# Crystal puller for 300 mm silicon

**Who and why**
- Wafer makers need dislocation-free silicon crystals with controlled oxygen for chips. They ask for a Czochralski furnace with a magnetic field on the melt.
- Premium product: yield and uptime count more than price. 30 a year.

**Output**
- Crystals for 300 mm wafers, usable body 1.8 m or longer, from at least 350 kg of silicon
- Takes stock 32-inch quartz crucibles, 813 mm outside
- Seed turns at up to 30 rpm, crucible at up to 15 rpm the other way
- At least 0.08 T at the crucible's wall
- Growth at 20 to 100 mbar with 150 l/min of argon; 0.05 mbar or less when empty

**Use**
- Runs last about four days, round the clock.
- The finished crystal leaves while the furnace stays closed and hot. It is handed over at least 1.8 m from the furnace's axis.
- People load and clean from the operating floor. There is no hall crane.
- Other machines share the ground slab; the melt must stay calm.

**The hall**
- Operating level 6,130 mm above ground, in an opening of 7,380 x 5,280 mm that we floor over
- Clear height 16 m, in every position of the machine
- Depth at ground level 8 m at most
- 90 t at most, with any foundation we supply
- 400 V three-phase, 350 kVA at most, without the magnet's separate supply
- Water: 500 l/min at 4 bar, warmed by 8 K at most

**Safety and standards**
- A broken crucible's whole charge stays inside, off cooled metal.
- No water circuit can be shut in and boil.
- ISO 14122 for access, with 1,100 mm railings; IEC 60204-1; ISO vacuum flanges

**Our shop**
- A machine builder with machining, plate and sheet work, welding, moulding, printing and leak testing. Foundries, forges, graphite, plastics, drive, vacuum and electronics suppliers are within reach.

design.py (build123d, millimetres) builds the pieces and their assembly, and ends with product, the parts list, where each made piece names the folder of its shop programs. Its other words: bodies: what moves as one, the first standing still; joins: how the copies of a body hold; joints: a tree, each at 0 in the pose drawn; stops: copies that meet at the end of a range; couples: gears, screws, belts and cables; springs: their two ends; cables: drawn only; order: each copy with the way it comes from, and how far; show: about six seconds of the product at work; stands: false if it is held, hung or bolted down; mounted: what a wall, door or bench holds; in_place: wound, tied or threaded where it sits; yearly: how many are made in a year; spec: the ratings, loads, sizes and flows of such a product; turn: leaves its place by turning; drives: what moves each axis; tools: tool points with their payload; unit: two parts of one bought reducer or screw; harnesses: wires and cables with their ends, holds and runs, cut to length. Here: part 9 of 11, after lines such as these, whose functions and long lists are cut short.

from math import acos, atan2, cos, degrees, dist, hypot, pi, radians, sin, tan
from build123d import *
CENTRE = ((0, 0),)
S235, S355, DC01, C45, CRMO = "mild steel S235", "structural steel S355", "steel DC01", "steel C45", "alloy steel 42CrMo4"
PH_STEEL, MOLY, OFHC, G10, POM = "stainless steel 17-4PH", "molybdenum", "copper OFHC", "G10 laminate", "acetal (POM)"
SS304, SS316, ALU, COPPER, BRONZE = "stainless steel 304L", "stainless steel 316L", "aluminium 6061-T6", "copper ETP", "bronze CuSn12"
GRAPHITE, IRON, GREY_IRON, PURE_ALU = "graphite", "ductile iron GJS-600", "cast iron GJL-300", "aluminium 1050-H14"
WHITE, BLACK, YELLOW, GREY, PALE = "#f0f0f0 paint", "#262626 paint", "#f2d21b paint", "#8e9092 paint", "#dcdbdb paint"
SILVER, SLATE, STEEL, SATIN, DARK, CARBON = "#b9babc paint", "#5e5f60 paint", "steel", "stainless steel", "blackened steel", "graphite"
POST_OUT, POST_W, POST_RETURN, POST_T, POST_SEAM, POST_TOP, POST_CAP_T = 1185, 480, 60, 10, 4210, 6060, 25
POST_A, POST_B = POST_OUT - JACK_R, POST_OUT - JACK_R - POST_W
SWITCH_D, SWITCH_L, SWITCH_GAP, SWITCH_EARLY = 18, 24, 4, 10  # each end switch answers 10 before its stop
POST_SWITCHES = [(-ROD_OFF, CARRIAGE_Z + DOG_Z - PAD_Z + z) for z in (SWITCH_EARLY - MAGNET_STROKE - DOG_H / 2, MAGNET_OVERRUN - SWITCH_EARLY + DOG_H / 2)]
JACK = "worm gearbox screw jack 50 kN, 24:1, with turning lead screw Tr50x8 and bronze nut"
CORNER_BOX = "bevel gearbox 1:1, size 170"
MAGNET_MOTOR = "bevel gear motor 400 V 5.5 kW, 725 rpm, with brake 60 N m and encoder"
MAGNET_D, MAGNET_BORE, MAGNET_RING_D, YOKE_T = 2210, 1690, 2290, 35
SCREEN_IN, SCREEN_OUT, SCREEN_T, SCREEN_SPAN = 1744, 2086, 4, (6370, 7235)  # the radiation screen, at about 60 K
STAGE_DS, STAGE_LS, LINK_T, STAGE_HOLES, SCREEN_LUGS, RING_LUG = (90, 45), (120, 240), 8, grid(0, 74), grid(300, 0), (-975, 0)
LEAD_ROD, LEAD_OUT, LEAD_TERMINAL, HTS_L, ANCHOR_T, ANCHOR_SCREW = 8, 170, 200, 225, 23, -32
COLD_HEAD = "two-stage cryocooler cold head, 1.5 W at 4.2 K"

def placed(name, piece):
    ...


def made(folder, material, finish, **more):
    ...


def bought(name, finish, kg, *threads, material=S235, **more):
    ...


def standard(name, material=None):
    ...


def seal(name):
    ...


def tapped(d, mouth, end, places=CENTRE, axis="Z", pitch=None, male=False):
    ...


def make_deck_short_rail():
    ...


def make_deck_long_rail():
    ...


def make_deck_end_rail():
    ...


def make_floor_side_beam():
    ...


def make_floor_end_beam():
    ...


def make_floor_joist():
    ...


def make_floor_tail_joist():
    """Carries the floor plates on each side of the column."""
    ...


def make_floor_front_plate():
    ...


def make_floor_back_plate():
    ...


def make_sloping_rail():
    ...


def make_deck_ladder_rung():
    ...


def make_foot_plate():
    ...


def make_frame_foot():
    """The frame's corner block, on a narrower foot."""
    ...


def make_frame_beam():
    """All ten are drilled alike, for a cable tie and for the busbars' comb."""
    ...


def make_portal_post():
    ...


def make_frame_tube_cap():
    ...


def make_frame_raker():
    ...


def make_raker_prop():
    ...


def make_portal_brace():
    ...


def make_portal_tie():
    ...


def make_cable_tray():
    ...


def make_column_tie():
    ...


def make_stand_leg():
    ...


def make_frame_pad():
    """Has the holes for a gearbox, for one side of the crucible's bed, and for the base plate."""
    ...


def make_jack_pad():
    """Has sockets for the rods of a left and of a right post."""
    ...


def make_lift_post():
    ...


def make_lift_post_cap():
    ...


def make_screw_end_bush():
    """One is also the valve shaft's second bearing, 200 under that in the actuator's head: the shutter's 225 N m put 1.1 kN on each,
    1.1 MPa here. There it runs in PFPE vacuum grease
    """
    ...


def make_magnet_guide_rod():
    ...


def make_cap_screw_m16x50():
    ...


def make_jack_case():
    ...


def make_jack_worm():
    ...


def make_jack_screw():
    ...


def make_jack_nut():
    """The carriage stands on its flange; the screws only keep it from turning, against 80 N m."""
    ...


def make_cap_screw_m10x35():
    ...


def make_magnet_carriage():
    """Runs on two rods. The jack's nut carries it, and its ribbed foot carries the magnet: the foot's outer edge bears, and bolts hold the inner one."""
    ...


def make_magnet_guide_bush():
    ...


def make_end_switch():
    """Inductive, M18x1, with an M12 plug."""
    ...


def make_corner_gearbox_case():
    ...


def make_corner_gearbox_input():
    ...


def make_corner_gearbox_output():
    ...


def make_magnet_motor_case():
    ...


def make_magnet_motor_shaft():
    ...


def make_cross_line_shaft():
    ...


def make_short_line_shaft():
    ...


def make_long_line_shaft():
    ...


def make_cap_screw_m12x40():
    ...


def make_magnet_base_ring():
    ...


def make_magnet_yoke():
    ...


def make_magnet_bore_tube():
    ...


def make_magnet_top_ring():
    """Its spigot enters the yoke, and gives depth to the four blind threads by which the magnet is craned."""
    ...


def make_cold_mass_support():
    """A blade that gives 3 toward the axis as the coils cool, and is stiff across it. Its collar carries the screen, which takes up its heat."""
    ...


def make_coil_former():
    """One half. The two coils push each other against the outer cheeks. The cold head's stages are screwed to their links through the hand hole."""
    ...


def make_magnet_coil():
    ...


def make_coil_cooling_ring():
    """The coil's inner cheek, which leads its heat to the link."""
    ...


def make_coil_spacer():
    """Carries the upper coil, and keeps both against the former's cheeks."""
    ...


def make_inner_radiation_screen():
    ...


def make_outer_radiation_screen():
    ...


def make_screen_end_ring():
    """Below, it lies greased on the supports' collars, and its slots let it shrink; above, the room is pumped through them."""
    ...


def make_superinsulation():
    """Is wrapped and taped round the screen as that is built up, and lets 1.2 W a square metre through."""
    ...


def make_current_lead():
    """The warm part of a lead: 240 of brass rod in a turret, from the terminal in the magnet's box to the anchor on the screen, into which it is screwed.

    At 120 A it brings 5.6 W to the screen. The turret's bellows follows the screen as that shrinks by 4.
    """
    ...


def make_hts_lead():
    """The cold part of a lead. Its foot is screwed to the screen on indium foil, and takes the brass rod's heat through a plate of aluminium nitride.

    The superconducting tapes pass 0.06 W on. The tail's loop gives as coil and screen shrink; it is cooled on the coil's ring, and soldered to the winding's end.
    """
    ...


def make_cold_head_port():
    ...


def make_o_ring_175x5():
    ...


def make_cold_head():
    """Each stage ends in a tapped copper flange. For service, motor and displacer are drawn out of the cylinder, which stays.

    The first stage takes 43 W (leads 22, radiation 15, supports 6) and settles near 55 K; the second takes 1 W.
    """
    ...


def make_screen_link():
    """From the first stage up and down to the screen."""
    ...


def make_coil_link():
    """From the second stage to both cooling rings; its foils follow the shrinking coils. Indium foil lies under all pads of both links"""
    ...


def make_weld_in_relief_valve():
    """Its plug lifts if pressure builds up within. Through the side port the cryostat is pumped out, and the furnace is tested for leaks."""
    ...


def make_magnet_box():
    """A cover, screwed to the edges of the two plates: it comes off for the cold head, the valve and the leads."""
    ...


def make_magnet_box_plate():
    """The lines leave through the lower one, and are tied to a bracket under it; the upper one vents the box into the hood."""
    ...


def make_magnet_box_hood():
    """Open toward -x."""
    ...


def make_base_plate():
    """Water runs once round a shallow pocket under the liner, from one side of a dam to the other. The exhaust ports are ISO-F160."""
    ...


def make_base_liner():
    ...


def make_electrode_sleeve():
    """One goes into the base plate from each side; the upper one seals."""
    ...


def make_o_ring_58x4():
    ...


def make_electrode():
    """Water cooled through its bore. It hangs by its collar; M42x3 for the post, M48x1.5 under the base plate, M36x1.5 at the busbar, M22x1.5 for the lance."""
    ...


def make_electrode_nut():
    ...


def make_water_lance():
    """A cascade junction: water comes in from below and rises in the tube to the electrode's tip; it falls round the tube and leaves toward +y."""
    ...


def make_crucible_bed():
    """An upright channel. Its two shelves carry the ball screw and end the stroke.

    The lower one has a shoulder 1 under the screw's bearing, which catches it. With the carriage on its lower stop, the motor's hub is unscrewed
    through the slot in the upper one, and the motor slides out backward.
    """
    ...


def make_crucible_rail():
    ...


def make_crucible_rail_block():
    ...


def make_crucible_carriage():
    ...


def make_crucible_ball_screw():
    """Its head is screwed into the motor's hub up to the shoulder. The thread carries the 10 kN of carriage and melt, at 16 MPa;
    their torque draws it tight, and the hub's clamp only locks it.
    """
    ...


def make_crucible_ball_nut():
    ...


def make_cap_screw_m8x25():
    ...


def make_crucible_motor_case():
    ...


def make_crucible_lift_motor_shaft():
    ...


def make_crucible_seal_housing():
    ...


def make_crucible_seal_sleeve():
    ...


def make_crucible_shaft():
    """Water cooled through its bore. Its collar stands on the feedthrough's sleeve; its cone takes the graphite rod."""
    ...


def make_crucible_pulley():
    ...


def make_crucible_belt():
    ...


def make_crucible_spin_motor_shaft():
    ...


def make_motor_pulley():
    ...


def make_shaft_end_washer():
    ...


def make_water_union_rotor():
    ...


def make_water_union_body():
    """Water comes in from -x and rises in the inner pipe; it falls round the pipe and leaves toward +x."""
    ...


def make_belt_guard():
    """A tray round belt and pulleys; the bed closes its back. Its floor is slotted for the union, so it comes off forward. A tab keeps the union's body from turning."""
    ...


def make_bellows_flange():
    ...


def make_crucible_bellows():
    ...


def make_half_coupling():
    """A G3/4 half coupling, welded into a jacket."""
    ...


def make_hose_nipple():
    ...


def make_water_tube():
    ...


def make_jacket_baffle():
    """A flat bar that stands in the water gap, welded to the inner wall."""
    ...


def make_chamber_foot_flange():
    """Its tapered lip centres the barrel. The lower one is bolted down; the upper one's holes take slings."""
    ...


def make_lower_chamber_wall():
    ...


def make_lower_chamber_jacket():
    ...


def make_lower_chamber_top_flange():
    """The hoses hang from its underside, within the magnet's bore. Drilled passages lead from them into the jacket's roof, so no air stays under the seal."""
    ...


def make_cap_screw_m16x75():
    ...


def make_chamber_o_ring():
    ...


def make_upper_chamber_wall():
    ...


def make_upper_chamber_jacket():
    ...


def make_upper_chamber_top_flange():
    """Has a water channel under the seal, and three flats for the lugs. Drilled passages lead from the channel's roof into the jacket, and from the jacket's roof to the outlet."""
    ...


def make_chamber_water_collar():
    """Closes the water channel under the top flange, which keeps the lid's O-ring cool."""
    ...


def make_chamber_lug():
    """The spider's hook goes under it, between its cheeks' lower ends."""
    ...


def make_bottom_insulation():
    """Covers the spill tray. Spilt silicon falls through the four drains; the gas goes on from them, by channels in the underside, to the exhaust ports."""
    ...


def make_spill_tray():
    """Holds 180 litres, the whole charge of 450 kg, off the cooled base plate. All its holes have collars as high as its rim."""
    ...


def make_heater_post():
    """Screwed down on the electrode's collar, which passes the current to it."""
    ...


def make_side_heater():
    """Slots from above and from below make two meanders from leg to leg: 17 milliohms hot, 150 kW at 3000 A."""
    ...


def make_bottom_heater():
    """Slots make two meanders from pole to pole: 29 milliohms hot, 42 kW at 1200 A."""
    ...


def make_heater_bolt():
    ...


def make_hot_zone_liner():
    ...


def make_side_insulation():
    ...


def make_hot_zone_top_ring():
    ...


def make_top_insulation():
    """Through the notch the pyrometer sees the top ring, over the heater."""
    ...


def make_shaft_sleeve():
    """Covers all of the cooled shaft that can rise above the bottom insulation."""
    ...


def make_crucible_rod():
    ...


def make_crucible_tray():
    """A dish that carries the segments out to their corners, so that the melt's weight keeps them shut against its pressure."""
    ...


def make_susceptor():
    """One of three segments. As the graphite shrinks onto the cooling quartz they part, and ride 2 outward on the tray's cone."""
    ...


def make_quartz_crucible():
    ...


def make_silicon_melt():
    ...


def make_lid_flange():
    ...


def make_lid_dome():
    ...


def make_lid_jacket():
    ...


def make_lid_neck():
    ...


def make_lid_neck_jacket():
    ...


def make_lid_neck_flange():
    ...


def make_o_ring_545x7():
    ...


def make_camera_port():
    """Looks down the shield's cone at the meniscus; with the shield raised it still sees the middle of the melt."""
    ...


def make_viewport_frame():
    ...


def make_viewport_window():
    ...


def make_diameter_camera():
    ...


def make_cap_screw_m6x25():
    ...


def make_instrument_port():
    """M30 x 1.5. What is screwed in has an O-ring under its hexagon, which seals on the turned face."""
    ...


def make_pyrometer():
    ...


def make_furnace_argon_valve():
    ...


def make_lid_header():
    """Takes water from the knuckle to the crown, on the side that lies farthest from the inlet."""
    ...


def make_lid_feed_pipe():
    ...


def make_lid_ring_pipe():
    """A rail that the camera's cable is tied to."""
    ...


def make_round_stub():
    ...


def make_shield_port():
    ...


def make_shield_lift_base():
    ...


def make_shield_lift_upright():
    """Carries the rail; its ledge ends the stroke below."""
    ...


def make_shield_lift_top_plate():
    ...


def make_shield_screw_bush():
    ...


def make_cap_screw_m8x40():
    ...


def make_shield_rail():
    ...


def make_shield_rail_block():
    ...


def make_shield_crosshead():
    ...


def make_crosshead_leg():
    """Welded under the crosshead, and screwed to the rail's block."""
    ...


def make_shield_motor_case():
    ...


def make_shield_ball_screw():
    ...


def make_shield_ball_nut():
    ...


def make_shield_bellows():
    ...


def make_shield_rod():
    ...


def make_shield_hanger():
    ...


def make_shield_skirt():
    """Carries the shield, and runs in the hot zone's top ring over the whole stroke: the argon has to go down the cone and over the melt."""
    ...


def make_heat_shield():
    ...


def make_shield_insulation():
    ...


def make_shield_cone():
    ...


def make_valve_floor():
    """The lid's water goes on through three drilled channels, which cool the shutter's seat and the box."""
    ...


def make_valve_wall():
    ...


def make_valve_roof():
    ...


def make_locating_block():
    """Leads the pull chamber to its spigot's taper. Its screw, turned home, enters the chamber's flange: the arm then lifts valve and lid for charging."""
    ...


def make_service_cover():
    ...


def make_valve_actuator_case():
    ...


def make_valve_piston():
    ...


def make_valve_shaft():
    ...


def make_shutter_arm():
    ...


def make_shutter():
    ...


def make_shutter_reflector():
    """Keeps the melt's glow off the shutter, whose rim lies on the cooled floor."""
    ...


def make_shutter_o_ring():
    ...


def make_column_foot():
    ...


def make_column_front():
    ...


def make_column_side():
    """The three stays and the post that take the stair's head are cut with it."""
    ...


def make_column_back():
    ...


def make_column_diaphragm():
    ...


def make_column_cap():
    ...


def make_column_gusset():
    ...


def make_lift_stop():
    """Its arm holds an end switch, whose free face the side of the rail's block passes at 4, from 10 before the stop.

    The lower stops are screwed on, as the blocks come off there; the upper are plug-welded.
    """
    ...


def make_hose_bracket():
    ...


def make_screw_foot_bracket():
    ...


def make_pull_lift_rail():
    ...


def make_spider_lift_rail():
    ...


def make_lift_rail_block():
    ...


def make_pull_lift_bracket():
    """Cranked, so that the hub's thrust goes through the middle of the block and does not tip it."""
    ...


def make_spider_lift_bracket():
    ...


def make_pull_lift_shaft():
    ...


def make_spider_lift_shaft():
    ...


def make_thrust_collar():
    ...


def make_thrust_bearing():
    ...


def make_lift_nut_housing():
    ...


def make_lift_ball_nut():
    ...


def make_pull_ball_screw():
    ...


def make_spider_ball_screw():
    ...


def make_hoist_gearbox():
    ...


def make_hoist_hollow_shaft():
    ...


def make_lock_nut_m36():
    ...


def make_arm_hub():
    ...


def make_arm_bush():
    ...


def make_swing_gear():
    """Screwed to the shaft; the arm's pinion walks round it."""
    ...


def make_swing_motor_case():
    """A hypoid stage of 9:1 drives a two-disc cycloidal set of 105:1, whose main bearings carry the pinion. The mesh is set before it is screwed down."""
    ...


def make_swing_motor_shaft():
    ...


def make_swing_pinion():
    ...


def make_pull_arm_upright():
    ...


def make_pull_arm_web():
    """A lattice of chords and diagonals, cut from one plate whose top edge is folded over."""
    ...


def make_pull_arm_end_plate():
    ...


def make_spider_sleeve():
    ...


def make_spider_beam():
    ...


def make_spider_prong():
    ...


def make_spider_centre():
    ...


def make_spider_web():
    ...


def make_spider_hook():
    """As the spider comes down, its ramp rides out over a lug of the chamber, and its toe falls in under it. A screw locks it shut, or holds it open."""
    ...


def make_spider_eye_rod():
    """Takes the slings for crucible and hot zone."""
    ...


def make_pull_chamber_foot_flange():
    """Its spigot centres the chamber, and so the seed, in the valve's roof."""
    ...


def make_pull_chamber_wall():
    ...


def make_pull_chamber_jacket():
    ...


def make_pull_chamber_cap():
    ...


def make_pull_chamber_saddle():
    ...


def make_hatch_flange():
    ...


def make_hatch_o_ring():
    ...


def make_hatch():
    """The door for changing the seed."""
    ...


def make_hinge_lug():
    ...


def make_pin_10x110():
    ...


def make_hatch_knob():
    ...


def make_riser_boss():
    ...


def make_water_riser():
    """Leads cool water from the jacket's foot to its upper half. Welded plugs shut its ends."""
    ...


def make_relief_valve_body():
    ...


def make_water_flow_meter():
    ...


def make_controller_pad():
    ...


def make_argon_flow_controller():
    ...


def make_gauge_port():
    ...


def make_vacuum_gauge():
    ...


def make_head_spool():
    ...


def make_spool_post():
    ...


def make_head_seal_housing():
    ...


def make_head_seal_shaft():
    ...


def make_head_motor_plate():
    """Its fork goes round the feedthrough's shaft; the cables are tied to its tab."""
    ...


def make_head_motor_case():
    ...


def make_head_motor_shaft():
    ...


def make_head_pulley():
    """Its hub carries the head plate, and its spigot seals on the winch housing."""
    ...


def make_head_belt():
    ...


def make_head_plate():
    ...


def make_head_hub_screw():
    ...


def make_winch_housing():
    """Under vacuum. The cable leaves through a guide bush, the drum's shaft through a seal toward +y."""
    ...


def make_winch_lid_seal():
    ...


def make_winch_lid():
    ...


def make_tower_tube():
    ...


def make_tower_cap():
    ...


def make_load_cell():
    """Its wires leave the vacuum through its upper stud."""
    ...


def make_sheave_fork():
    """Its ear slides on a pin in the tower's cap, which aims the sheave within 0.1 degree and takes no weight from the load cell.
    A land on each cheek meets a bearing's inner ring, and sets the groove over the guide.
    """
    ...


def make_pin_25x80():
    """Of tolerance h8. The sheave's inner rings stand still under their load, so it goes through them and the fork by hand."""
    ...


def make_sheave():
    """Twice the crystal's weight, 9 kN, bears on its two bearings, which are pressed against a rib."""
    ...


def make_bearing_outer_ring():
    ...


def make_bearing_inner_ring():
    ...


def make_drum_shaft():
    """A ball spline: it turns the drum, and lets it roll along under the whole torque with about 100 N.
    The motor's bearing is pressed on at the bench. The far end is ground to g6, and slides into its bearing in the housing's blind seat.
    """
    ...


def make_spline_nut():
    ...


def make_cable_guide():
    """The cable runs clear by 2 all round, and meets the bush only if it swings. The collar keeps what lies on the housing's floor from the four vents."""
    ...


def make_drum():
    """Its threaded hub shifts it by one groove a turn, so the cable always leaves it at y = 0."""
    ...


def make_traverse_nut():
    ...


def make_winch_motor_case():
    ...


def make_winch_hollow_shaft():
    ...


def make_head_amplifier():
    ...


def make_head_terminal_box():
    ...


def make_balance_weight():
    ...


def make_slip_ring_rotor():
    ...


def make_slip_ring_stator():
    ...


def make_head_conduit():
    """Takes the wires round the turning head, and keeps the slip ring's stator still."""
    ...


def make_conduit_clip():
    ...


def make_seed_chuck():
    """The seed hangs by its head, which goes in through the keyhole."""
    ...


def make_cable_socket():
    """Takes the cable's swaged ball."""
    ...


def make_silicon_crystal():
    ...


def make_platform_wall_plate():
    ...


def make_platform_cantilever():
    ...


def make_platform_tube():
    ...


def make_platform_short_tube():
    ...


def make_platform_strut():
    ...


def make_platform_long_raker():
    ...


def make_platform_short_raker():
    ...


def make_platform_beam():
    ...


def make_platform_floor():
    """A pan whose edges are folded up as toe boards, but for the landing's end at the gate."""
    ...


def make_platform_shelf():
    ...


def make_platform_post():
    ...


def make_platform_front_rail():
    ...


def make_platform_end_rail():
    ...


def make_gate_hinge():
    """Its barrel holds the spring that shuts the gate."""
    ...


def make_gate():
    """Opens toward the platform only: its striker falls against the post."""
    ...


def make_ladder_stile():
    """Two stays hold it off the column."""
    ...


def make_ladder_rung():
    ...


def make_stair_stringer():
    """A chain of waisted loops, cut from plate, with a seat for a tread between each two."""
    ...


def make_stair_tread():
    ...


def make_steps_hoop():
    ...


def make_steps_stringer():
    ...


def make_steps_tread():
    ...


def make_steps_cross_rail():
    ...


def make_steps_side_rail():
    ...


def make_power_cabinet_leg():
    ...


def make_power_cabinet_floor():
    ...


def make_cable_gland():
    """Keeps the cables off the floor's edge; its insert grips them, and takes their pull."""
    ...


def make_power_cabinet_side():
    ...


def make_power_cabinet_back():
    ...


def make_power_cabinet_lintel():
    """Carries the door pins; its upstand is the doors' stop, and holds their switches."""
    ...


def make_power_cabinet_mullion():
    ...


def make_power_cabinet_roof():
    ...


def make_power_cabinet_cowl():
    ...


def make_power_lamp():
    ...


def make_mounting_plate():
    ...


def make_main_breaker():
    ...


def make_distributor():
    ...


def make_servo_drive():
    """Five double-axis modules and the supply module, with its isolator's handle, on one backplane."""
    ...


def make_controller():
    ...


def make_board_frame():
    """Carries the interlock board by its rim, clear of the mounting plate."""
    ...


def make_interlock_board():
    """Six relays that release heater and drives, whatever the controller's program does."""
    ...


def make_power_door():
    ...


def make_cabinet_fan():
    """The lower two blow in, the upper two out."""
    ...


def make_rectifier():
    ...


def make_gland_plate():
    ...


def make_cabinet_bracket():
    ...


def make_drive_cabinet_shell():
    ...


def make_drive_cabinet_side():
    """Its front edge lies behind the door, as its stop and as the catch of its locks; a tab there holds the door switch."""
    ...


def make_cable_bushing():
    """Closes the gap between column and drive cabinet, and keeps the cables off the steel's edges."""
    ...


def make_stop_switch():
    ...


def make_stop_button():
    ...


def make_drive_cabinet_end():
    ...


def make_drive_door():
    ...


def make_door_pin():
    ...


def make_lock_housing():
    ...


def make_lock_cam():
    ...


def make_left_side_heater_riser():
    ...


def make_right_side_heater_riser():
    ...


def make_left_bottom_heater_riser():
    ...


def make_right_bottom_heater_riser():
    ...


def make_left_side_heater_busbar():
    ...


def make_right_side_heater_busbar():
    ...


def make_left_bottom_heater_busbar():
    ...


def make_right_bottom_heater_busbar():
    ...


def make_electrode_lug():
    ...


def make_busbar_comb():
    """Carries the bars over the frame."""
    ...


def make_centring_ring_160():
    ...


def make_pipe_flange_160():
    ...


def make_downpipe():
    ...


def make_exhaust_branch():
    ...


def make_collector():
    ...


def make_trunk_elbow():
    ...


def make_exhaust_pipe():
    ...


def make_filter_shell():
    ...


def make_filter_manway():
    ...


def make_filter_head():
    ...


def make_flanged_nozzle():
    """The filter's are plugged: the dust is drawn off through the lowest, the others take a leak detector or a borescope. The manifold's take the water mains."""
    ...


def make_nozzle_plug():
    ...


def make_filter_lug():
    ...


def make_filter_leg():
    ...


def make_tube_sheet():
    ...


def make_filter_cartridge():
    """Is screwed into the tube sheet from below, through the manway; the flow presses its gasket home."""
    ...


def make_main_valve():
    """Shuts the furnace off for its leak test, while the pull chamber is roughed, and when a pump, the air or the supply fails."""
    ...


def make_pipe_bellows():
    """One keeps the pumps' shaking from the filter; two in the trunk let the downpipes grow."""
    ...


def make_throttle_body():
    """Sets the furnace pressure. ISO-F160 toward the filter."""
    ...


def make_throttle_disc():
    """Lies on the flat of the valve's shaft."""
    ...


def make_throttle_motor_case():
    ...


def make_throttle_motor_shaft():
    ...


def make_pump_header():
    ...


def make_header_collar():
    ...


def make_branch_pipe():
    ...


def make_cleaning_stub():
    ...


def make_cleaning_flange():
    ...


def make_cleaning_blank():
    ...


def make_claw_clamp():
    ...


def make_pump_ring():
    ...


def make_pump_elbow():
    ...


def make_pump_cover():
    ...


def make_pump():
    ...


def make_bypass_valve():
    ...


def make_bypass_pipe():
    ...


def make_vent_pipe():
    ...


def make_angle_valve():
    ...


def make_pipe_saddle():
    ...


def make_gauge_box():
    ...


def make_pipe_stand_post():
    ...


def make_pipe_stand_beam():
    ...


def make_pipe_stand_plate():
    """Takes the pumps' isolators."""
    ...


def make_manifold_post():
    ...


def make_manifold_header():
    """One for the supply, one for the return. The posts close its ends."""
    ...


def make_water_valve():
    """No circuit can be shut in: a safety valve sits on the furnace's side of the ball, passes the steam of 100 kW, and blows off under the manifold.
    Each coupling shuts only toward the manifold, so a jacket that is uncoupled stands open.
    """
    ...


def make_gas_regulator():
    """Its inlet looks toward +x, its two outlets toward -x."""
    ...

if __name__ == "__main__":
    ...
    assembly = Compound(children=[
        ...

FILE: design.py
        *placed("Deck short rail", make_deck_short_rail()),  # Deck short rail
        *placed("Deck long rail", make_deck_long_rail()),  # Deck long rail
        *placed("Deck end rail", make_deck_end_rail()),  # Deck end rail
        *placed("Floor side beam", make_floor_side_beam()),  # Floor side beam
        *placed("Floor end beam", make_floor_end_beam()),  # Floor end beam
        *placed("Floor joist", make_floor_joist()),  # Floor joist
        *placed("Floor tail joist", make_floor_tail_joist()),  # Floor tail joist
        *placed("Floor front plate", make_floor_front_plate()),  # Floor front plate
        *placed("Floor back plate", make_floor_back_plate()),  # Floor back plate
        *placed("Sloping rail", make_sloping_rail()),  # Sloping rail
        *placed("Deck ladder rung", make_deck_ladder_rung()),  # Deck ladder rung
        *placed("Foot plate", make_foot_plate()),  # Foot plate
        *placed("Frame foot", make_frame_foot()),  # Frame foot
        *placed("Frame beam", make_frame_beam()),  # Frame beam
        *placed("Portal post", make_portal_post()),  # Portal post
        *placed("Frame tube cap", make_frame_tube_cap()),  # Frame tube cap
        *placed("Frame raker", make_frame_raker()),  # Frame raker
        *placed("Raker prop", make_raker_prop()),  # Raker prop
        *placed("Portal brace", make_portal_brace()),  # Portal brace
        *placed("Portal tie", make_portal_tie()),  # Portal tie
        *placed("Cable tray", make_cable_tray()),  # Cable tray
        *placed("Column tie", make_column_tie()),  # Column tie
        *placed("Stand leg", make_stand_leg()),  # Stand leg
        *placed("Frame pad", make_frame_pad()),  # Frame pad
        *placed("Jack pad", make_jack_pad()),  # Jack pad
        *placed("Lift post", make_lift_post()),  # Lift post
        *placed("Lift post cap", make_lift_post_cap()),  # Lift post cap
        *placed("Screw end bush", make_screw_end_bush()),  # Screw end bush
        *placed("Magnet guide rod", make_magnet_guide_rod()),  # Magnet guide rod
        *placed("Cap screw M16x50", make_cap_screw_m16x50()),  # Cap screw M16x50
        *placed("Jack case", make_jack_case()),  # Jack case
        *placed("Jack worm", make_jack_worm()),  # Jack worm
        *placed("Jack screw", make_jack_screw()),  # Jack screw
        *placed("Jack nut", make_jack_nut()),  # Jack nut
        *placed("Cap screw M10x35", make_cap_screw_m10x35()),  # Cap screw M10x35
        *placed("Magnet carriage", make_magnet_carriage()),  # Magnet carriage
        *placed("Magnet guide bush", make_magnet_guide_bush()),  # Magnet guide bush
        *placed("End switch", make_end_switch()),  # End switch
        *placed("Corner gearbox case", make_corner_gearbox_case()),  # Corner gearbox case
        *placed("Corner gearbox input", make_corner_gearbox_input()),  # Corner gearbox input
        *placed("Corner gearbox output", make_corner_gearbox_output()),  # Corner gearbox output
        *placed("Magnet motor case", make_magnet_motor_case()),  # Magnet motor case
        *placed("Magnet motor shaft", make_magnet_motor_shaft()),  # Magnet motor shaft
        *placed("Cross line shaft", make_cross_line_shaft()),  # Cross line shaft
        *placed("Short line shaft", make_short_line_shaft()),  # Short line shaft
        *placed("Long line shaft", make_long_line_shaft()),  # Long line shaft
        *placed("Cap screw M12x40", make_cap_screw_m12x40()),  # Cap screw M12x40
        *placed("Magnet base ring", make_magnet_base_ring()),  # Magnet base ring
        *placed("Magnet yoke", make_magnet_yoke()),  # Magnet yoke
        *placed("Magnet bore tube", make_magnet_bore_tube()),  # Magnet bore tube
        *placed("Magnet top ring", make_magnet_top_ring()),  # Magnet top ring
        *placed("Cold mass support", make_cold_mass_support()),  # Cold mass support
        *placed("Coil former", make_coil_former()),  # Coil former
        *placed("Magnet coil", make_magnet_coil()),  # Magnet coil
        *placed("Coil cooling ring", make_coil_cooling_ring()),  # Coil cooling ring
        *placed("Coil spacer", make_coil_spacer()),  # Coil spacer
        *placed("Inner radiation screen", make_inner_radiation_screen()),  # Inner radiation screen
        *placed("Outer radiation screen", make_outer_radiation_screen()),  # Outer radiation screen
        *placed("Screen end ring", make_screen_end_ring()),  # Screen end ring
        *placed("Superinsulation", make_superinsulation()),  # Superinsulation
        *placed("HTS lead", make_hts_lead()),  # HTS lead
        *placed("Current lead", make_current_lead()),  # Current lead
        *placed("Cold head port", make_cold_head_port()),  # Cold head port
        *placed("O-ring 175x5", make_o_ring_175x5()),  # O-ring 175x5
        *placed("Cold head", make_cold_head()),  # Cold head
        *placed("Screen link", make_screen_link()),  # Screen link
        *placed("Coil link", make_coil_link()),  # Coil link
        *placed("Weld-in relief valve", make_weld_in_relief_valve()),  # Weld-in relief valve
        *placed("Magnet box", make_magnet_box()),  # Magnet box
        *placed("Magnet box plate", make_magnet_box_plate()),  # Magnet box plate
        *placed("Magnet box hood", make_magnet_box_hood()),  # Magnet box hood
        *placed("Base plate", make_base_plate()),  # Base plate
        *placed("Base liner", make_base_liner()),  # Base liner
        *placed("Electrode sleeve", make_electrode_sleeve()),  # Electrode sleeve
        *placed("O-ring 58x4", make_o_ring_58x4()),  # O-ring 58x4
        *placed("Electrode", make_electrode()),  # Electrode
        *placed("Electrode nut", make_electrode_nut()),  # Electrode nut
        *placed("Water lance", make_water_lance()),  # Water lance
        *placed("Crucible bed", make_crucible_bed()),  # Crucible bed
        *placed("Crucible rail", make_crucible_rail()),  # Crucible rail
        *placed("Crucible rail block", make_crucible_rail_block()),  # Crucible rail block
        *placed("Crucible carriage", make_crucible_carriage()),  # Crucible carriage
        *placed("Crucible ball screw", make_crucible_ball_screw()),  # Crucible ball screw
        *placed("Crucible ball nut", make_crucible_ball_nut()),  # Crucible ball nut
        *placed("Cap screw M8x25", make_cap_screw_m8x25()),  # Cap screw M8x25
        *placed("Crucible motor case", make_crucible_motor_case()),  # Crucible motor case
        *placed("Crucible lift motor shaft", make_crucible_lift_motor_shaft()),  # Crucible lift motor shaft
        *placed("Crucible seal housing", make_crucible_seal_housing()),  # Crucible seal housing
        *placed("Crucible seal sleeve", make_crucible_seal_sleeve()),  # Crucible seal sleeve
        *placed("Crucible shaft", make_crucible_shaft()),  # Crucible shaft
        *placed("Crucible pulley", make_crucible_pulley()),  # Crucible pulley
        *placed("Crucible belt", make_crucible_belt()),  # Crucible belt
        *placed("Crucible spin motor shaft", make_crucible_spin_motor_shaft()),  # Crucible spin motor shaft
        *placed("Motor pulley", make_motor_pulley()),  # Motor pulley
        *placed("Shaft end washer", make_shaft_end_washer()),  # Shaft end washer
        *placed("Water union rotor", make_water_union_rotor()),  # Water union rotor
        *placed("Water union body", make_water_union_body()),  # Water union body
        *placed("Belt guard", make_belt_guard()),  # Belt guard
        *placed("Bellows flange", make_bellows_flange()),  # Bellows flange
        *placed("Crucible bellows", make_crucible_bellows()),  # Crucible bellows
        *placed("Half coupling", make_half_coupling()),  # Half coupling
        *placed("Hose nipple", make_hose_nipple()),  # Hose nipple
        *placed("Water tube", make_water_tube()),  # Water tube
        *placed("Jacket baffle", make_jacket_baffle()),  # Jacket baffle
        *placed("Chamber foot flange", make_chamber_foot_flange()),  # Chamber foot flange
        *placed("Lower chamber wall", make_lower_chamber_wall()),  # Lower chamber wall
        *placed("Lower chamber jacket", make_lower_chamber_jacket()),  # Lower chamber jacket
        *placed("Lower chamber top flange", make_lower_chamber_top_flange()),  # Lower chamber top flange
        *placed("Cap screw M16x75", make_cap_screw_m16x75()),  # Cap screw M16x75
        *placed("Chamber O-ring", make_chamber_o_ring()),  # Chamber O-ring
        *placed("Upper chamber wall", make_upper_chamber_wall()),  # Upper chamber wall
        *placed("Upper chamber jacket", make_upper_chamber_jacket()),  # Upper chamber jacket
        *placed("Upper chamber top flange", make_upper_chamber_top_flange()),  # Upper chamber top flange
        *placed("Chamber water collar", make_chamber_water_collar()),  # Chamber water collar
        *placed("Chamber lug", make_chamber_lug()),  # Chamber lug
        *placed("Bottom insulation", make_bottom_insulation()),  # Bottom insulation
        *placed("Spill tray", make_spill_tray()),  # Spill tray
        *placed("Heater post", make_heater_post()),  # Heater post
        *placed("Side heater", make_side_heater()),  # Side heater
        *placed("Bottom heater", make_bottom_heater()),  # Bottom heater
        *placed("Heater bolt", make_heater_bolt()),  # Heater bolt
        *placed("Hot zone liner", make_hot_zone_liner()),  # Hot zone liner
        *placed("Side insulation", make_side_insulation()),  # Side insulation
        *placed("Hot zone top ring", make_hot_zone_top_ring()),  # Hot zone top ring
        *placed("Top insulation", make_top_insulation()),  # Top insulation
        *placed("Shaft sleeve", make_shaft_sleeve()),  # Shaft sleeve
        *placed("Crucible rod", make_crucible_rod()),  # Crucible rod
        *placed("Crucible tray", make_crucible_tray()),  # Crucible tray
        *placed("Susceptor", make_susceptor()),  # Susceptor
        *placed("Quartz crucible", make_quartz_crucible()),  # Quartz crucible
        *placed("Silicon melt", make_silicon_melt()),  # Silicon melt
        *placed("Lid flange", make_lid_flange()),  # Lid flange
        *placed("Lid dome", make_lid_dome()),  # Lid dome
        *placed("Lid jacket", make_lid_jacket()),  # Lid jacket
        *placed("Lid neck", make_lid_neck()),  # Lid neck
        *placed("Lid neck jacket", make_lid_neck_jacket()),  # Lid neck jacket
        *placed("Lid neck flange", make_lid_neck_flange()),  # Lid neck flange
        *placed("O-ring 545x7", make_o_ring_545x7()),  # O-ring 545x7
        *placed("Camera port", make_camera_port()),  # Camera port
        *placed("Viewport frame", make_viewport_frame()),  # Viewport frame
        *placed("Viewport window", make_viewport_window()),  # Viewport window
        *placed("Diameter camera", make_diameter_camera()),  # Diameter camera
        *placed("Cap screw M6x25", make_cap_screw_m6x25()),  # Cap screw M6x25
        *placed("Instrument port", make_instrument_port()),  # Instrument port
        *placed("Pyrometer", make_pyrometer()),  # Pyrometer
        *placed("Furnace argon valve", make_furnace_argon_valve()),  # Furnace argon valve
        *placed("Lid header", make_lid_header()),  # Lid header
        *placed("Lid feed pipe", make_lid_feed_pipe()),  # Lid feed pipe
        *placed("Lid ring pipe", make_lid_ring_pipe()),  # Lid ring pipe
        *placed("Round stub", make_round_stub()),  # Round stub
        *placed("Shield port", make_shield_port()),  # Shield port
        *placed("Shield lift base", make_shield_lift_base()),  # Shield lift base
        *placed("Shield lift upright", make_shield_lift_upright()),  # Shield lift upright

        *placed("Shield lift top plate", make_shield_lift_top_plate()),  # Shield lift top plate
        *placed("Shield screw bush", make_shield_screw_bush()),  # Shield screw bush
        *placed("Cap screw M8x40", make_cap_screw_m8x40()),  # Cap screw M8x40
        *placed("Shield rail", make_shield_rail()),  # Shield rail
        *placed("Shield rail block", make_shield_rail_block()),  # Shield rail block
        *placed("Shield crosshead", make_shield_crosshead()),  # Shield crosshead
        *placed("Crosshead leg", make_crosshead_leg()),  # Crosshead leg
        *placed("Shield motor case", make_shield_motor_case()),  # Shield motor case
        *placed("Shield ball screw", make_shield_ball_screw()),  # Shield ball screw
        *placed("Shield ball nut", make_shield_ball_nut()),  # Shield ball nut
        *placed("Shield bellows", make_shield_bellows()),  # Shield bellows
        *placed("Shield rod", make_shield_rod()),  # Shield rod
        *placed("Shield hanger", make_shield_hanger()),  # Shield hanger
        *placed("Shield skirt", make_shield_skirt()),  # Shield skirt
        *placed("Heat shield", make_heat_shield()),  # Heat shield
        *placed("Shield insulation", make_shield_insulation()),  # Shield insulation
        *placed("Shield cone", make_shield_cone()),  # Shield cone
        *placed("Valve floor", make_valve_floor()),  # Valve floor
        *placed("Valve wall", make_valve_wall()),  # Valve wall
        *placed("Valve roof", make_valve_roof()),  # Valve roof
        *placed("Locating block", make_locating_block()),  # Locating block
        *placed("Service cover", make_service_cover()),  # Service cover
        *placed("Valve actuator case", make_valve_actuator_case()),  # Valve actuator case
        *placed("Valve piston", make_valve_piston()),  # Valve piston
        *placed("Valve shaft", make_valve_shaft()),  # Valve shaft
        *placed("Shutter arm", make_shutter_arm()),  # Shutter arm
        *placed("Shutter", make_shutter()),  # Shutter
        *placed("Shutter reflector", make_shutter_reflector()),  # Shutter reflector
        *placed("Shutter O-ring", make_shutter_o_ring()),  # Shutter O-ring
        *placed("Column foot", make_column_foot()),  # Column foot
        *placed("Column front", make_column_front()),  # Column front
        *placed("Column side", make_column_side()),  # Column side
        *placed("Column back", make_column_back()),  # Column back
        *placed("Column diaphragm", make_column_diaphragm()),  # Column diaphragm
        *placed("Column cap", make_column_cap()),  # Column cap
        *placed("Column gusset", make_column_gusset()),  # Column gusset
        *placed("Lift stop", make_lift_stop()),  # Lift stop
        *placed("Hose bracket", make_hose_bracket()),  # Hose bracket
        *placed("Screw foot bracket", make_screw_foot_bracket()),  # Screw foot bracket
        *placed("Pull lift rail", make_pull_lift_rail()),  # Pull lift rail
        *placed("Spider lift rail", make_spider_lift_rail()),  # Spider lift rail
        *placed("Lift rail block", make_lift_rail_block()),  # Lift rail block
        *placed("Pull lift bracket", make_pull_lift_bracket()),  # Pull lift bracket
        *placed("Spider lift bracket", make_spider_lift_bracket()),  # Spider lift bracket
        *placed("Pull lift shaft", make_pull_lift_shaft()),  # Pull lift shaft
        *placed("Spider lift shaft", make_spider_lift_shaft()),  # Spider lift shaft
        *placed("Thrust collar", make_thrust_collar()),  # Thrust collar
        *placed("Thrust bearing", make_thrust_bearing()),  # Thrust bearing
        *placed("Lift nut housing", make_lift_nut_housing()),  # Lift nut housing
        *placed("Lift ball nut", make_lift_ball_nut()),  # Lift ball nut
        *placed("Pull ball screw", make_pull_ball_screw()),  # Pull ball screw
        *placed("Spider ball screw", make_spider_ball_screw()),  # Spider ball screw
        *placed("Hoist gearbox", make_hoist_gearbox()),  # Hoist gearbox
        *placed("Hoist hollow shaft", make_hoist_hollow_shaft()),  # Hoist hollow shaft
        *placed("Lock nut M36", make_lock_nut_m36()),  # Lock nut M36
        *placed("Arm hub", make_arm_hub()),  # Arm hub
        *placed("Arm bush", make_arm_bush()),  # Arm bush
        *placed("Swing gear", make_swing_gear()),  # Swing gear
        *placed("Swing motor case", make_swing_motor_case()),  # Swing motor case
        *placed("Swing motor shaft", make_swing_motor_shaft()),  # Swing motor shaft
        *placed("Swing pinion", make_swing_pinion()),  # Swing pinion
        *placed("Pull arm upright", make_pull_arm_upright()),  # Pull arm upright
        *placed("Pull arm web", make_pull_arm_web()),  # Pull arm web
        *placed("Pull arm end plate", make_pull_arm_end_plate()),  # Pull arm end plate
        *placed("Spider sleeve", make_spider_sleeve()),  # Spider sleeve
        *placed("Spider beam", make_spider_beam()),  # Spider beam
        *placed("Spider prong", make_spider_prong()),  # Spider prong
        *placed("Spider centre", make_spider_centre()),  # Spider centre
        *placed("Spider web", make_spider_web()),  # Spider web
        *placed("Spider hook", make_spider_hook()),  # Spider hook
        *placed("Spider eye rod", make_spider_eye_rod()),  # Spider eye rod
        *placed("Pull chamber foot flange", make_pull_chamber_foot_flange()),  # Pull chamber foot flange
        *placed("Pull chamber wall", make_pull_chamber_wall()),  # Pull chamber wall
        *placed("Pull chamber jacket", make_pull_chamber_jacket()),  # Pull chamber jacket
        *placed("Pull chamber cap", make_pull_chamber_cap()),  # Pull chamber cap
        *placed("Pull chamber saddle", make_pull_chamber_saddle()),  # Pull chamber saddle
        *placed("Hatch flange", make_hatch_flange()),  # Hatch flange
        *placed("Hatch O-ring", make_hatch_o_ring()),  # Hatch O-ring
        *placed("Hatch", make_hatch()),  # Hatch
        *placed("Hinge lug", make_hinge_lug()),  # Hinge lug
        *placed("Pin 10x110", make_pin_10x110()),  # Pin 10x110
        *placed("Hatch knob", make_hatch_knob()),  # Hatch knob
        *placed("Riser boss", make_riser_boss()),  # Riser boss
        *placed("Water riser", make_water_riser()),  # Water riser
        *placed("Relief valve body", make_relief_valve_body()),  # Relief valve body
        *placed("Water flow meter", make_water_flow_meter()),  # Water flow meter
        *placed("Controller pad", make_controller_pad()),  # Controller pad
        *placed("Argon flow controller", make_argon_flow_controller()),  # Argon flow controller
        *placed("Gauge port", make_gauge_port()),  # Gauge port
        *placed("Vacuum gauge", make_vacuum_gauge()),  # Vacuum gauge
        *placed("Head spool", make_head_spool()),  # Head spool
        *placed("Spool post", make_spool_post()),  # Spool post
        *placed("Head seal housing", make_head_seal_housing()),  # Head seal housing
        *placed("Head seal shaft", make_head_seal_shaft()),  # Head seal shaft
        *placed("Head motor plate", make_head_motor_plate()),  # Head motor plate
        *placed("Head motor case", make_head_motor_case()),  # Head motor case
        *placed("Head motor shaft", make_head_motor_shaft()),  # Head motor shaft
        *placed("Head pulley", make_head_pulley()),  # Head pulley
        *placed("Head belt", make_head_belt()),  # Head belt
        *placed("Head plate", make_head_plate()),  # Head plate
        *placed("Head hub screw", make_head_hub_screw()),  # Head hub screw
        *placed("Winch housing", make_winch_housing()),  # Winch housing
        *placed("Cable guide", make_cable_guide()),  # Cable guide
        *placed("Winch lid seal", make_winch_lid_seal()),  # Winch lid seal
        *placed("Winch lid", make_winch_lid()),  # Winch lid
        *placed("Tower tube", make_tower_tube()),  # Tower tube
        *placed("Tower cap", make_tower_cap()),  # Tower cap
        *placed("Load cell", make_load_cell()),  # Load cell
        *placed("Sheave fork", make_sheave_fork()),  # Sheave fork
        *placed("Pin 25x80", make_pin_25x80()),  # Pin 25x80
        *placed("Sheave", make_sheave()),  # Sheave
        *placed("Bearing outer ring", make_bearing_outer_ring()),  # Bearing outer ring
        *placed("Bearing inner ring", make_bearing_inner_ring()),  # Bearing inner ring
        *placed("Drum shaft", make_drum_shaft()),  # Drum shaft
        *placed("Spline nut", make_spline_nut()),  # Spline nut
        *placed("Drum", make_drum()),  # Drum
        *placed("Traverse nut", make_traverse_nut()),  # Traverse nut
        *placed("Winch motor case", make_winch_motor_case()),  # Winch motor case
        *placed("Winch hollow shaft", make_winch_hollow_shaft()),  # Winch hollow shaft
        *placed("Head amplifier", make_head_amplifier()),  # Head amplifier
        *placed("Head terminal box", make_head_terminal_box()),  # Head terminal box
        *placed("Balance weight", make_balance_weight()),  # Balance weight
        *placed("Slip ring rotor", make_slip_ring_rotor()),  # Slip ring rotor
        *placed("Slip ring stator", make_slip_ring_stator()),  # Slip ring stator
        *placed("Head conduit", make_head_conduit()),  # Head conduit
        *placed("Conduit clip", make_conduit_clip()),  # Conduit clip
        *placed("Seed chuck", make_seed_chuck()),  # Seed chuck
        *placed("Cable socket", make_cable_socket()),  # Cable socket
        *placed("Silicon crystal", make_silicon_crystal()),  # Silicon crystal
        *placed("Platform wall plate", make_platform_wall_plate()),  # Platform wall plate
        *placed("Platform cantilever", make_platform_cantilever()),  # Platform cantilever
        *placed("Platform tube", make_platform_tube()),  # Platform tube
        *placed("Platform short tube", make_platform_short_tube()),  # Platform short tube
        *placed("Platform strut", make_platform_strut()),  # Platform strut
        *placed("Platform long raker", make_platform_long_raker()),  # Platform long raker
        *placed("Platform short raker", make_platform_short_raker()),  # Platform short raker
        *placed("Platform beam", make_platform_beam()),  # Platform beam
        *placed("Platform floor", make_platform_floor()),  # Platform floor
        *placed("Platform shelf", make_platform_shelf()),  # Platform shelf
        *placed("Platform post", make_platform_post()),  # Platform post
        *placed("Platform front rail", make_platform_front_rail()),  # Platform front rail
        *placed("Platform end rail", make_platform_end_rail()),  # Platform end rail
        *placed("Gate hinge", make_gate_hinge()),  # Gate hinge
        *placed("Gate", make_gate()),  # Gate
        *placed("Ladder stile", make_ladder_stile()),  # Ladder stile
        *placed("Ladder rung", make_ladder_rung()),  # Ladder rung
        *placed("Stair stringer", make_stair_stringer()),  # Stair stringer
        *placed("Stair tread", make_stair_tread()),  # Stair tread
        *placed("Steps hoop", make_steps_hoop()),  # Steps hoop
        *placed("Steps stringer", make_steps_stringer()),  # Steps stringer
        *placed("Steps tread", make_steps_tread()),  # Steps tread
        *placed("Steps cross rail", make_steps_cross_rail()),  # Steps cross rail
        *placed("Steps side rail", make_steps_side_rail()),  # Steps side rail
        *placed("Power cabinet leg", make_power_cabinet_leg()),  # Power cabinet leg
        *placed("Power cabinet floor", make_power_cabinet_floor()),  # Power cabinet floor
        *placed("Cable gland", make_cable_gland()),  # Cable gland
        *placed("Power cabinet side", make_power_cabinet_side()),  # Power cabinet side
        *placed("Power cabinet back", make_power_cabinet_back()),  # Power cabinet back
        *placed("Power cabinet lintel", make_power_cabinet_lintel()),  # Power cabinet lintel
        *placed("Power cabinet mullion", make_power_cabinet_mullion()),  # Power cabinet mullion
        *placed("Power cabinet roof", make_power_cabinet_roof()),  # Power cabinet roof
        *placed("Power cabinet cowl", make_power_cabinet_cowl()),  # Power cabinet cowl
        *placed("Power lamp", make_power_lamp()),  # Power lamp
        *placed("Mounting plate", make_mounting_plate()),  # Mounting plate
        *placed("Main breaker", make_main_breaker()),  # Main breaker
        *placed("Distributor", make_distributor()),  # Distributor
        *placed("Servo drive", make_servo_drive()),  # Servo drive
        *placed("Controller", make_controller()),  # Controller
        *placed("Board frame", make_board_frame()),  # Board frame
        *placed("Interlock board", make_interlock_board()),  # Interlock board
        *placed("Power door", make_power_door()),  # Power door
        *placed("Cabinet fan", make_cabinet_fan()),  # Cabinet fan
        *placed("Rectifier", make_rectifier()),  # Rectifier
        *placed("Gland plate", make_gland_plate()),  # Gland plate
        *placed("Cabinet bracket", make_cabinet_bracket()),  # Cabinet bracket
        *placed("Drive cabinet shell", make_drive_cabinet_shell()),  # Drive cabinet shell
        *placed("Drive cabinet side", make_drive_cabinet_side()),  # Drive cabinet side
        *placed("Cable bushing", make_cable_bushing()),  # Cable bushing
        *placed("Stop switch", make_stop_switch()),  # Stop switch
        *placed("Stop button", make_stop_button()),  # Stop button
        *placed("Drive cabinet end", make_drive_cabinet_end()),  # Drive cabinet end
        *placed("Drive door", make_drive_door()),  # Drive door
        *placed("Door pin", make_door_pin()),  # Door pin
        *placed("Lock housing", make_lock_housing()),  # Lock housing
        *placed("Lock cam", make_lock_cam()),  # Lock cam
        *placed("Left side heater riser", make_left_side_heater_riser()),  # Left side heater riser
        *placed("Right side heater riser", make_right_side_heater_riser()),  # Right side heater riser
        *placed("Left bottom heater riser", make_left_bottom_heater_riser()),  # Left bottom heater riser
        *placed("Right bottom heater riser", make_right_bottom_heater_riser()),  # Right bottom heater riser
        *placed("Left side heater busbar", make_left_side_heater_busbar()),  # Left side heater busbar
        *placed("Right side heater busbar", make_right_side_heater_busbar()),  # Right side heater busbar
        *placed("Left bottom heater busbar", make_left_bottom_heater_busbar()),  # Left bottom heater busbar
        *placed("Right bottom heater busbar", make_right_bottom_heater_busbar()),  # Right bottom heater busbar
        *placed("Electrode lug", make_electrode_lug()),  # Electrode lug
        *placed("Busbar comb", make_busbar_comb()),  # Busbar comb
        *placed("Centring ring 160", make_centring_ring_160()),  # Centring ring 160
        *placed("Pipe flange 160", make_pipe_flange_160()),  # Pipe flange 160
        *placed("Downpipe", make_downpipe()),  # Downpipe
        *placed("Exhaust branch", make_exhaust_branch()),  # Exhaust branch
        *placed("Collector", make_collector()),  # Collector
        *placed("Trunk elbow", make_trunk_elbow()),  # Trunk elbow
        *placed("Exhaust pipe", make_exhaust_pipe()),  # Exhaust pipe
        *placed("Filter shell", make_filter_shell()),  # Filter shell
        *placed("Filter manway", make_filter_manway()),  # Filter manway
        *placed("Filter head", make_filter_head()),  # Filter head
        *placed("Flanged nozzle", make_flanged_nozzle()),  # Flanged nozzle
        *placed("Nozzle plug", make_nozzle_plug()),  # Nozzle plug
        *placed("Filter lug", make_filter_lug()),  # Filter lug
        *placed("Filter leg", make_filter_leg()),  # Filter leg
        *placed("Tube sheet", make_tube_sheet()),  # Tube sheet
        *placed("Filter cartridge", make_filter_cartridge()),  # Filter cartridge
        *placed("Main valve", make_main_valve()),  # Main valve
        *placed("Pipe bellows", make_pipe_bellows()),  # Pipe bellows
        *placed("Throttle body", make_throttle_body()),  # Throttle body
        *placed("Throttle disc", make_throttle_disc()),  # Throttle disc
        *placed("Throttle motor case", make_throttle_motor_case()),  # Throttle motor case
        *placed("Throttle motor shaft", make_throttle_motor_shaft()),  # Throttle motor shaft
        *placed("Pump header", make_pump_header()),  # Pump header
        *placed("Header collar", make_header_collar()),  # Header collar
        *placed("Branch pipe", make_branch_pipe()),  # Branch pipe
        *placed("Cleaning stub", make_cleaning_stub()),  # Cleaning stub
        *placed("Cleaning flange", make_cleaning_flange()),  # Cleaning flange
        *placed("Cleaning blank", make_cleaning_blank()),  # Cleaning blank
        *placed("Claw clamp", make_claw_clamp()),  # Claw clamp
        *placed("Pump ring", make_pump_ring()),  # Pump ring
        *placed("Pump elbow", make_pump_elbow()),  # Pump elbow
        *placed("Pump cover", make_pump_cover()),  # Pump cover
        *placed("Pump", make_pump()),  # Pump
        *placed("Bypass valve", make_bypass_valve()),  # Bypass valve
        *placed("Bypass pipe", make_bypass_pipe()),  # Bypass pipe
        *placed("Vent pipe", make_vent_pipe()),  # Vent pipe
        *placed("Angle valve", make_angle_valve()),  # Angle valve
        *placed("Pipe saddle", make_pipe_saddle()),  # Pipe saddle
        *placed("Gauge box", make_gauge_box()),  # Gauge box
        *placed("Pipe stand post", make_pipe_stand_post()),  # Pipe stand post
        *placed("Pipe stand beam", make_pipe_stand_beam()),  # Pipe stand beam
        *placed("Pipe stand plate", make_pipe_stand_plate()),  # Pipe stand plate
        *placed("Manifold post", make_manifold_post()),  # Manifold post
        *placed("Manifold header", make_manifold_header()),  # Manifold header
        *placed("Water valve", make_water_valve()),  # Water valve
        *placed("Gas regulator", make_gas_regulator()),  # Gas regulator
    ])

product = {
    "name": "IC-grade silicon crystal puller (magnetic Czochralski furnace, 300 mm)",
    "yearly": 30,
    "pieces": {
        "Pedestal": made("pedestal", "concrete", PALE),
        "Deck bracket": made("deck_bracket", S355, PALE),
        "Bonded anchor": bought("bonded anchor M24 x 230 with nut and resin capsule", "zinc steel", 0.95),
        "Deck side plate": made("deck_side_plate", S235, PALE),
        "Deck end plate": made("deck_end_plate", S235, PALE),
        "Deck post": made("deck_post", S235, WHITE),
        "Deck short rail": made("deck_short_rail", S235, WHITE),
        "Deck long rail": made("deck_long_rail", S235, WHITE),
        "Deck end rail": made("deck_end_rail", S235, WHITE),
        "Floor side beam": made("floor_side_beam", S235, PALE),
        "Floor end beam": made("floor_end_beam", S235, PALE),
        "Floor joist": made("floor_joist", S235, PALE),
        "Floor tail joist": made("floor_tail_joist", S235, PALE),
        "Floor front plate": made("floor_front_plate", S235, PALE),
        "Floor back plate": made("floor_back_plate", S235, PALE),
        "Sloping rail": made("sloping_rail", S235, SILVER),
        "Deck ladder rung": made("deck_ladder_rung", S235, SILVER),
        "Foot plate": made("foot_plate", S355, BLACK),
        "Frame foot": made("frame_foot", S355, BLACK),
        "Frame beam": made("frame_beam", S355, BLACK),
        "Portal post": made("portal_post", S355, BLACK),
        "Frame tube cap": made("frame_tube_cap", S355, BLACK),
        "Frame raker": made("frame_raker", S355, BLACK),
        "Raker prop": made("raker_prop", S355, BLACK),
        "Portal brace": made("portal_brace", S355, BLACK),
        "Portal tie": made("portal_tie", S355, BLACK),
        "Cable tray": made("cable_tray", S235, SILVER),
        "Column tie": made("column_tie", S355, BLACK),
        "Stand leg": made("stand_leg", S355, BLACK),
        "Frame pad": made("frame_pad", S355, BLACK),
        "Jack pad": made("jack_pad", S355, BLACK),
        "Lift post": made("lift_post", S235, BLACK, threads=tapped(SWITCH_D, POST_A, POST_A - POST_T, POST_SWITCHES, "X", 1)),
        "Lift post cap": made("lift_post_cap", S355, BLACK),
        "Screw end bush": made("screw_end_bush", BRONZE, "bronze"),
        "Magnet guide rod": made("magnet_guide_rod", C45, DARK),
        "Cap screw M16x50": standard("ISO4762 M16x50"),
        "Jack case": bought(JACK, GREY, 16),
        "Jack worm": bought(JACK, STEEL, 1.2),
        "Jack screw": bought(JACK, STEEL, 36),
        "Jack nut": bought(JACK, "bronze", 3.5, material=BRONZE),
        "Cap screw M10x35": standard("ISO4762 M10x35", SS304),
        "Magnet carriage": made("magnet_carriage", IRON, GREY),
        "Magnet guide bush": made("magnet_guide_bush", BRONZE, "bronze"),
        "End switch": bought("inductive proximity switch M18x1, 8 mm, 24 V, with M12 plug", "nickel", 0.06, tapped(SWITCH_D, -SWITCH_L, 0, pitch=1, male=True), material="brass CW617N"),
        "Corner gearbox case": bought(CORNER_BOX, GREY, 18),
        "Corner gearbox input": bought(CORNER_BOX, STEEL, 1.1),
        "Corner gearbox output": bought(CORNER_BOX, STEEL, 0.7),
        "Magnet motor case": bought(MAGNET_MOTOR, "#3a3a3a paint", 92),
        "Magnet motor shaft": bought(MAGNET_MOTOR, STEEL, 3),
        "Cross line shaft": bought("line shaft 40 x 652 with split clamp hubs 25", STEEL, 3),
        "Short line shaft": bought("line shaft 40 x 270 with split clamp hubs 25", STEEL, 2),
        "Long line shaft": bought("line shaft 40 x 1690 with split clamp hubs 25", STEEL, 6),
        "Cap screw M12x40": standard("ISO4762 M12x40", SS304),
        "Magnet base ring": made("magnet_base_ring", SS304, SATIN),
        "Magnet yoke": made("magnet_yoke", S235, BLACK),
        "Magnet bore tube": made("magnet_bore_tube", SS304, SATIN),
        "Magnet top ring": made("magnet_top_ring", SS304, "chrome"),
        "Cold mass support": made("cold_mass_support", G10, "#8a9a5b plastic"),
        "Coil former": made("coil_former", SS316, SATIN),
        "Magnet coil": made("magnet_coil", "copper winding", "copper"),
        "Coil cooling ring": made("coil_cooling_ring", OFHC, "copper"),
        "Coil spacer": made("coil_spacer", SS316, SATIN),
        "Inner radiation screen": made("inner_radiation_screen", PURE_ALU, "aluminium"),
        "Outer radiation screen": made("outer_radiation_screen", PURE_ALU, "aluminium"),
        "Screen end ring": made("screen_end_ring", PURE_ALU, "aluminium"),
        "Superinsulation": bought("superinsulation blanket, 30 layers of aluminised PET film and polyester cloth", "aluminium", 6.5, material="cloth"),
        "HTS lead": bought("HTS current lead 150 A at 77 K in a G10 tube, 225 long, with insulated thermal anchor and flexible tail of NbTi in copper braid", "copper", 0.5,
                           tapped(LEAD_ROD, -7, -ANCHOR_T), tapped(6, 0, -ANCHOR_T, [(ANCHOR_SCREW, 0)]), material=OFHC),
        "Current lead": bought("brass current lead 150 A with ceramic weld-in vacuum feedthrough and bellows, end M8", "brass", 0.9,
                               tapped(LEAD_ROD, *((SCREEN_OUT - MAGNET_D) / 2 - SCREEN_T - z for z in (ANCHOR_T - 2, 3)), male=True), material=SS304),
        "Cold head port": made("cold_head_port", SS304, SATIN),
        "O-ring 175x5": seal("ORING 175x5"),
        "Cold head": bought(COLD_HEAD, SATIN, 18, *(tapped(6, -length, 20 - length, places) for length, places in zip(STAGE_LS, (STAGE_HOLES, CENTRE))), material=SS304),
        "Screen link": bought("flexible thermal strap of OFHC copper foils, 50 x 6, with ring pad and two tapped lugs", "copper", 1.1, tapped(6, -LINK_T, 0, SCREEN_LUGS), material=OFHC),
        "Coil link": bought("flexible thermal strap of OFHC copper foils, 60 x 8, with three press-welded pads", "copper", 2.1, material=OFHC),
        "Weld-in relief valve": bought("vacuum relief and seal-off valve DN50 with weld end, lifts at 0.05 bar, with KF40 pump-out port and gauge tube", SATIN, 2.5, material=SS316),
        "Magnet box": made("magnet_box", S235, BLACK),
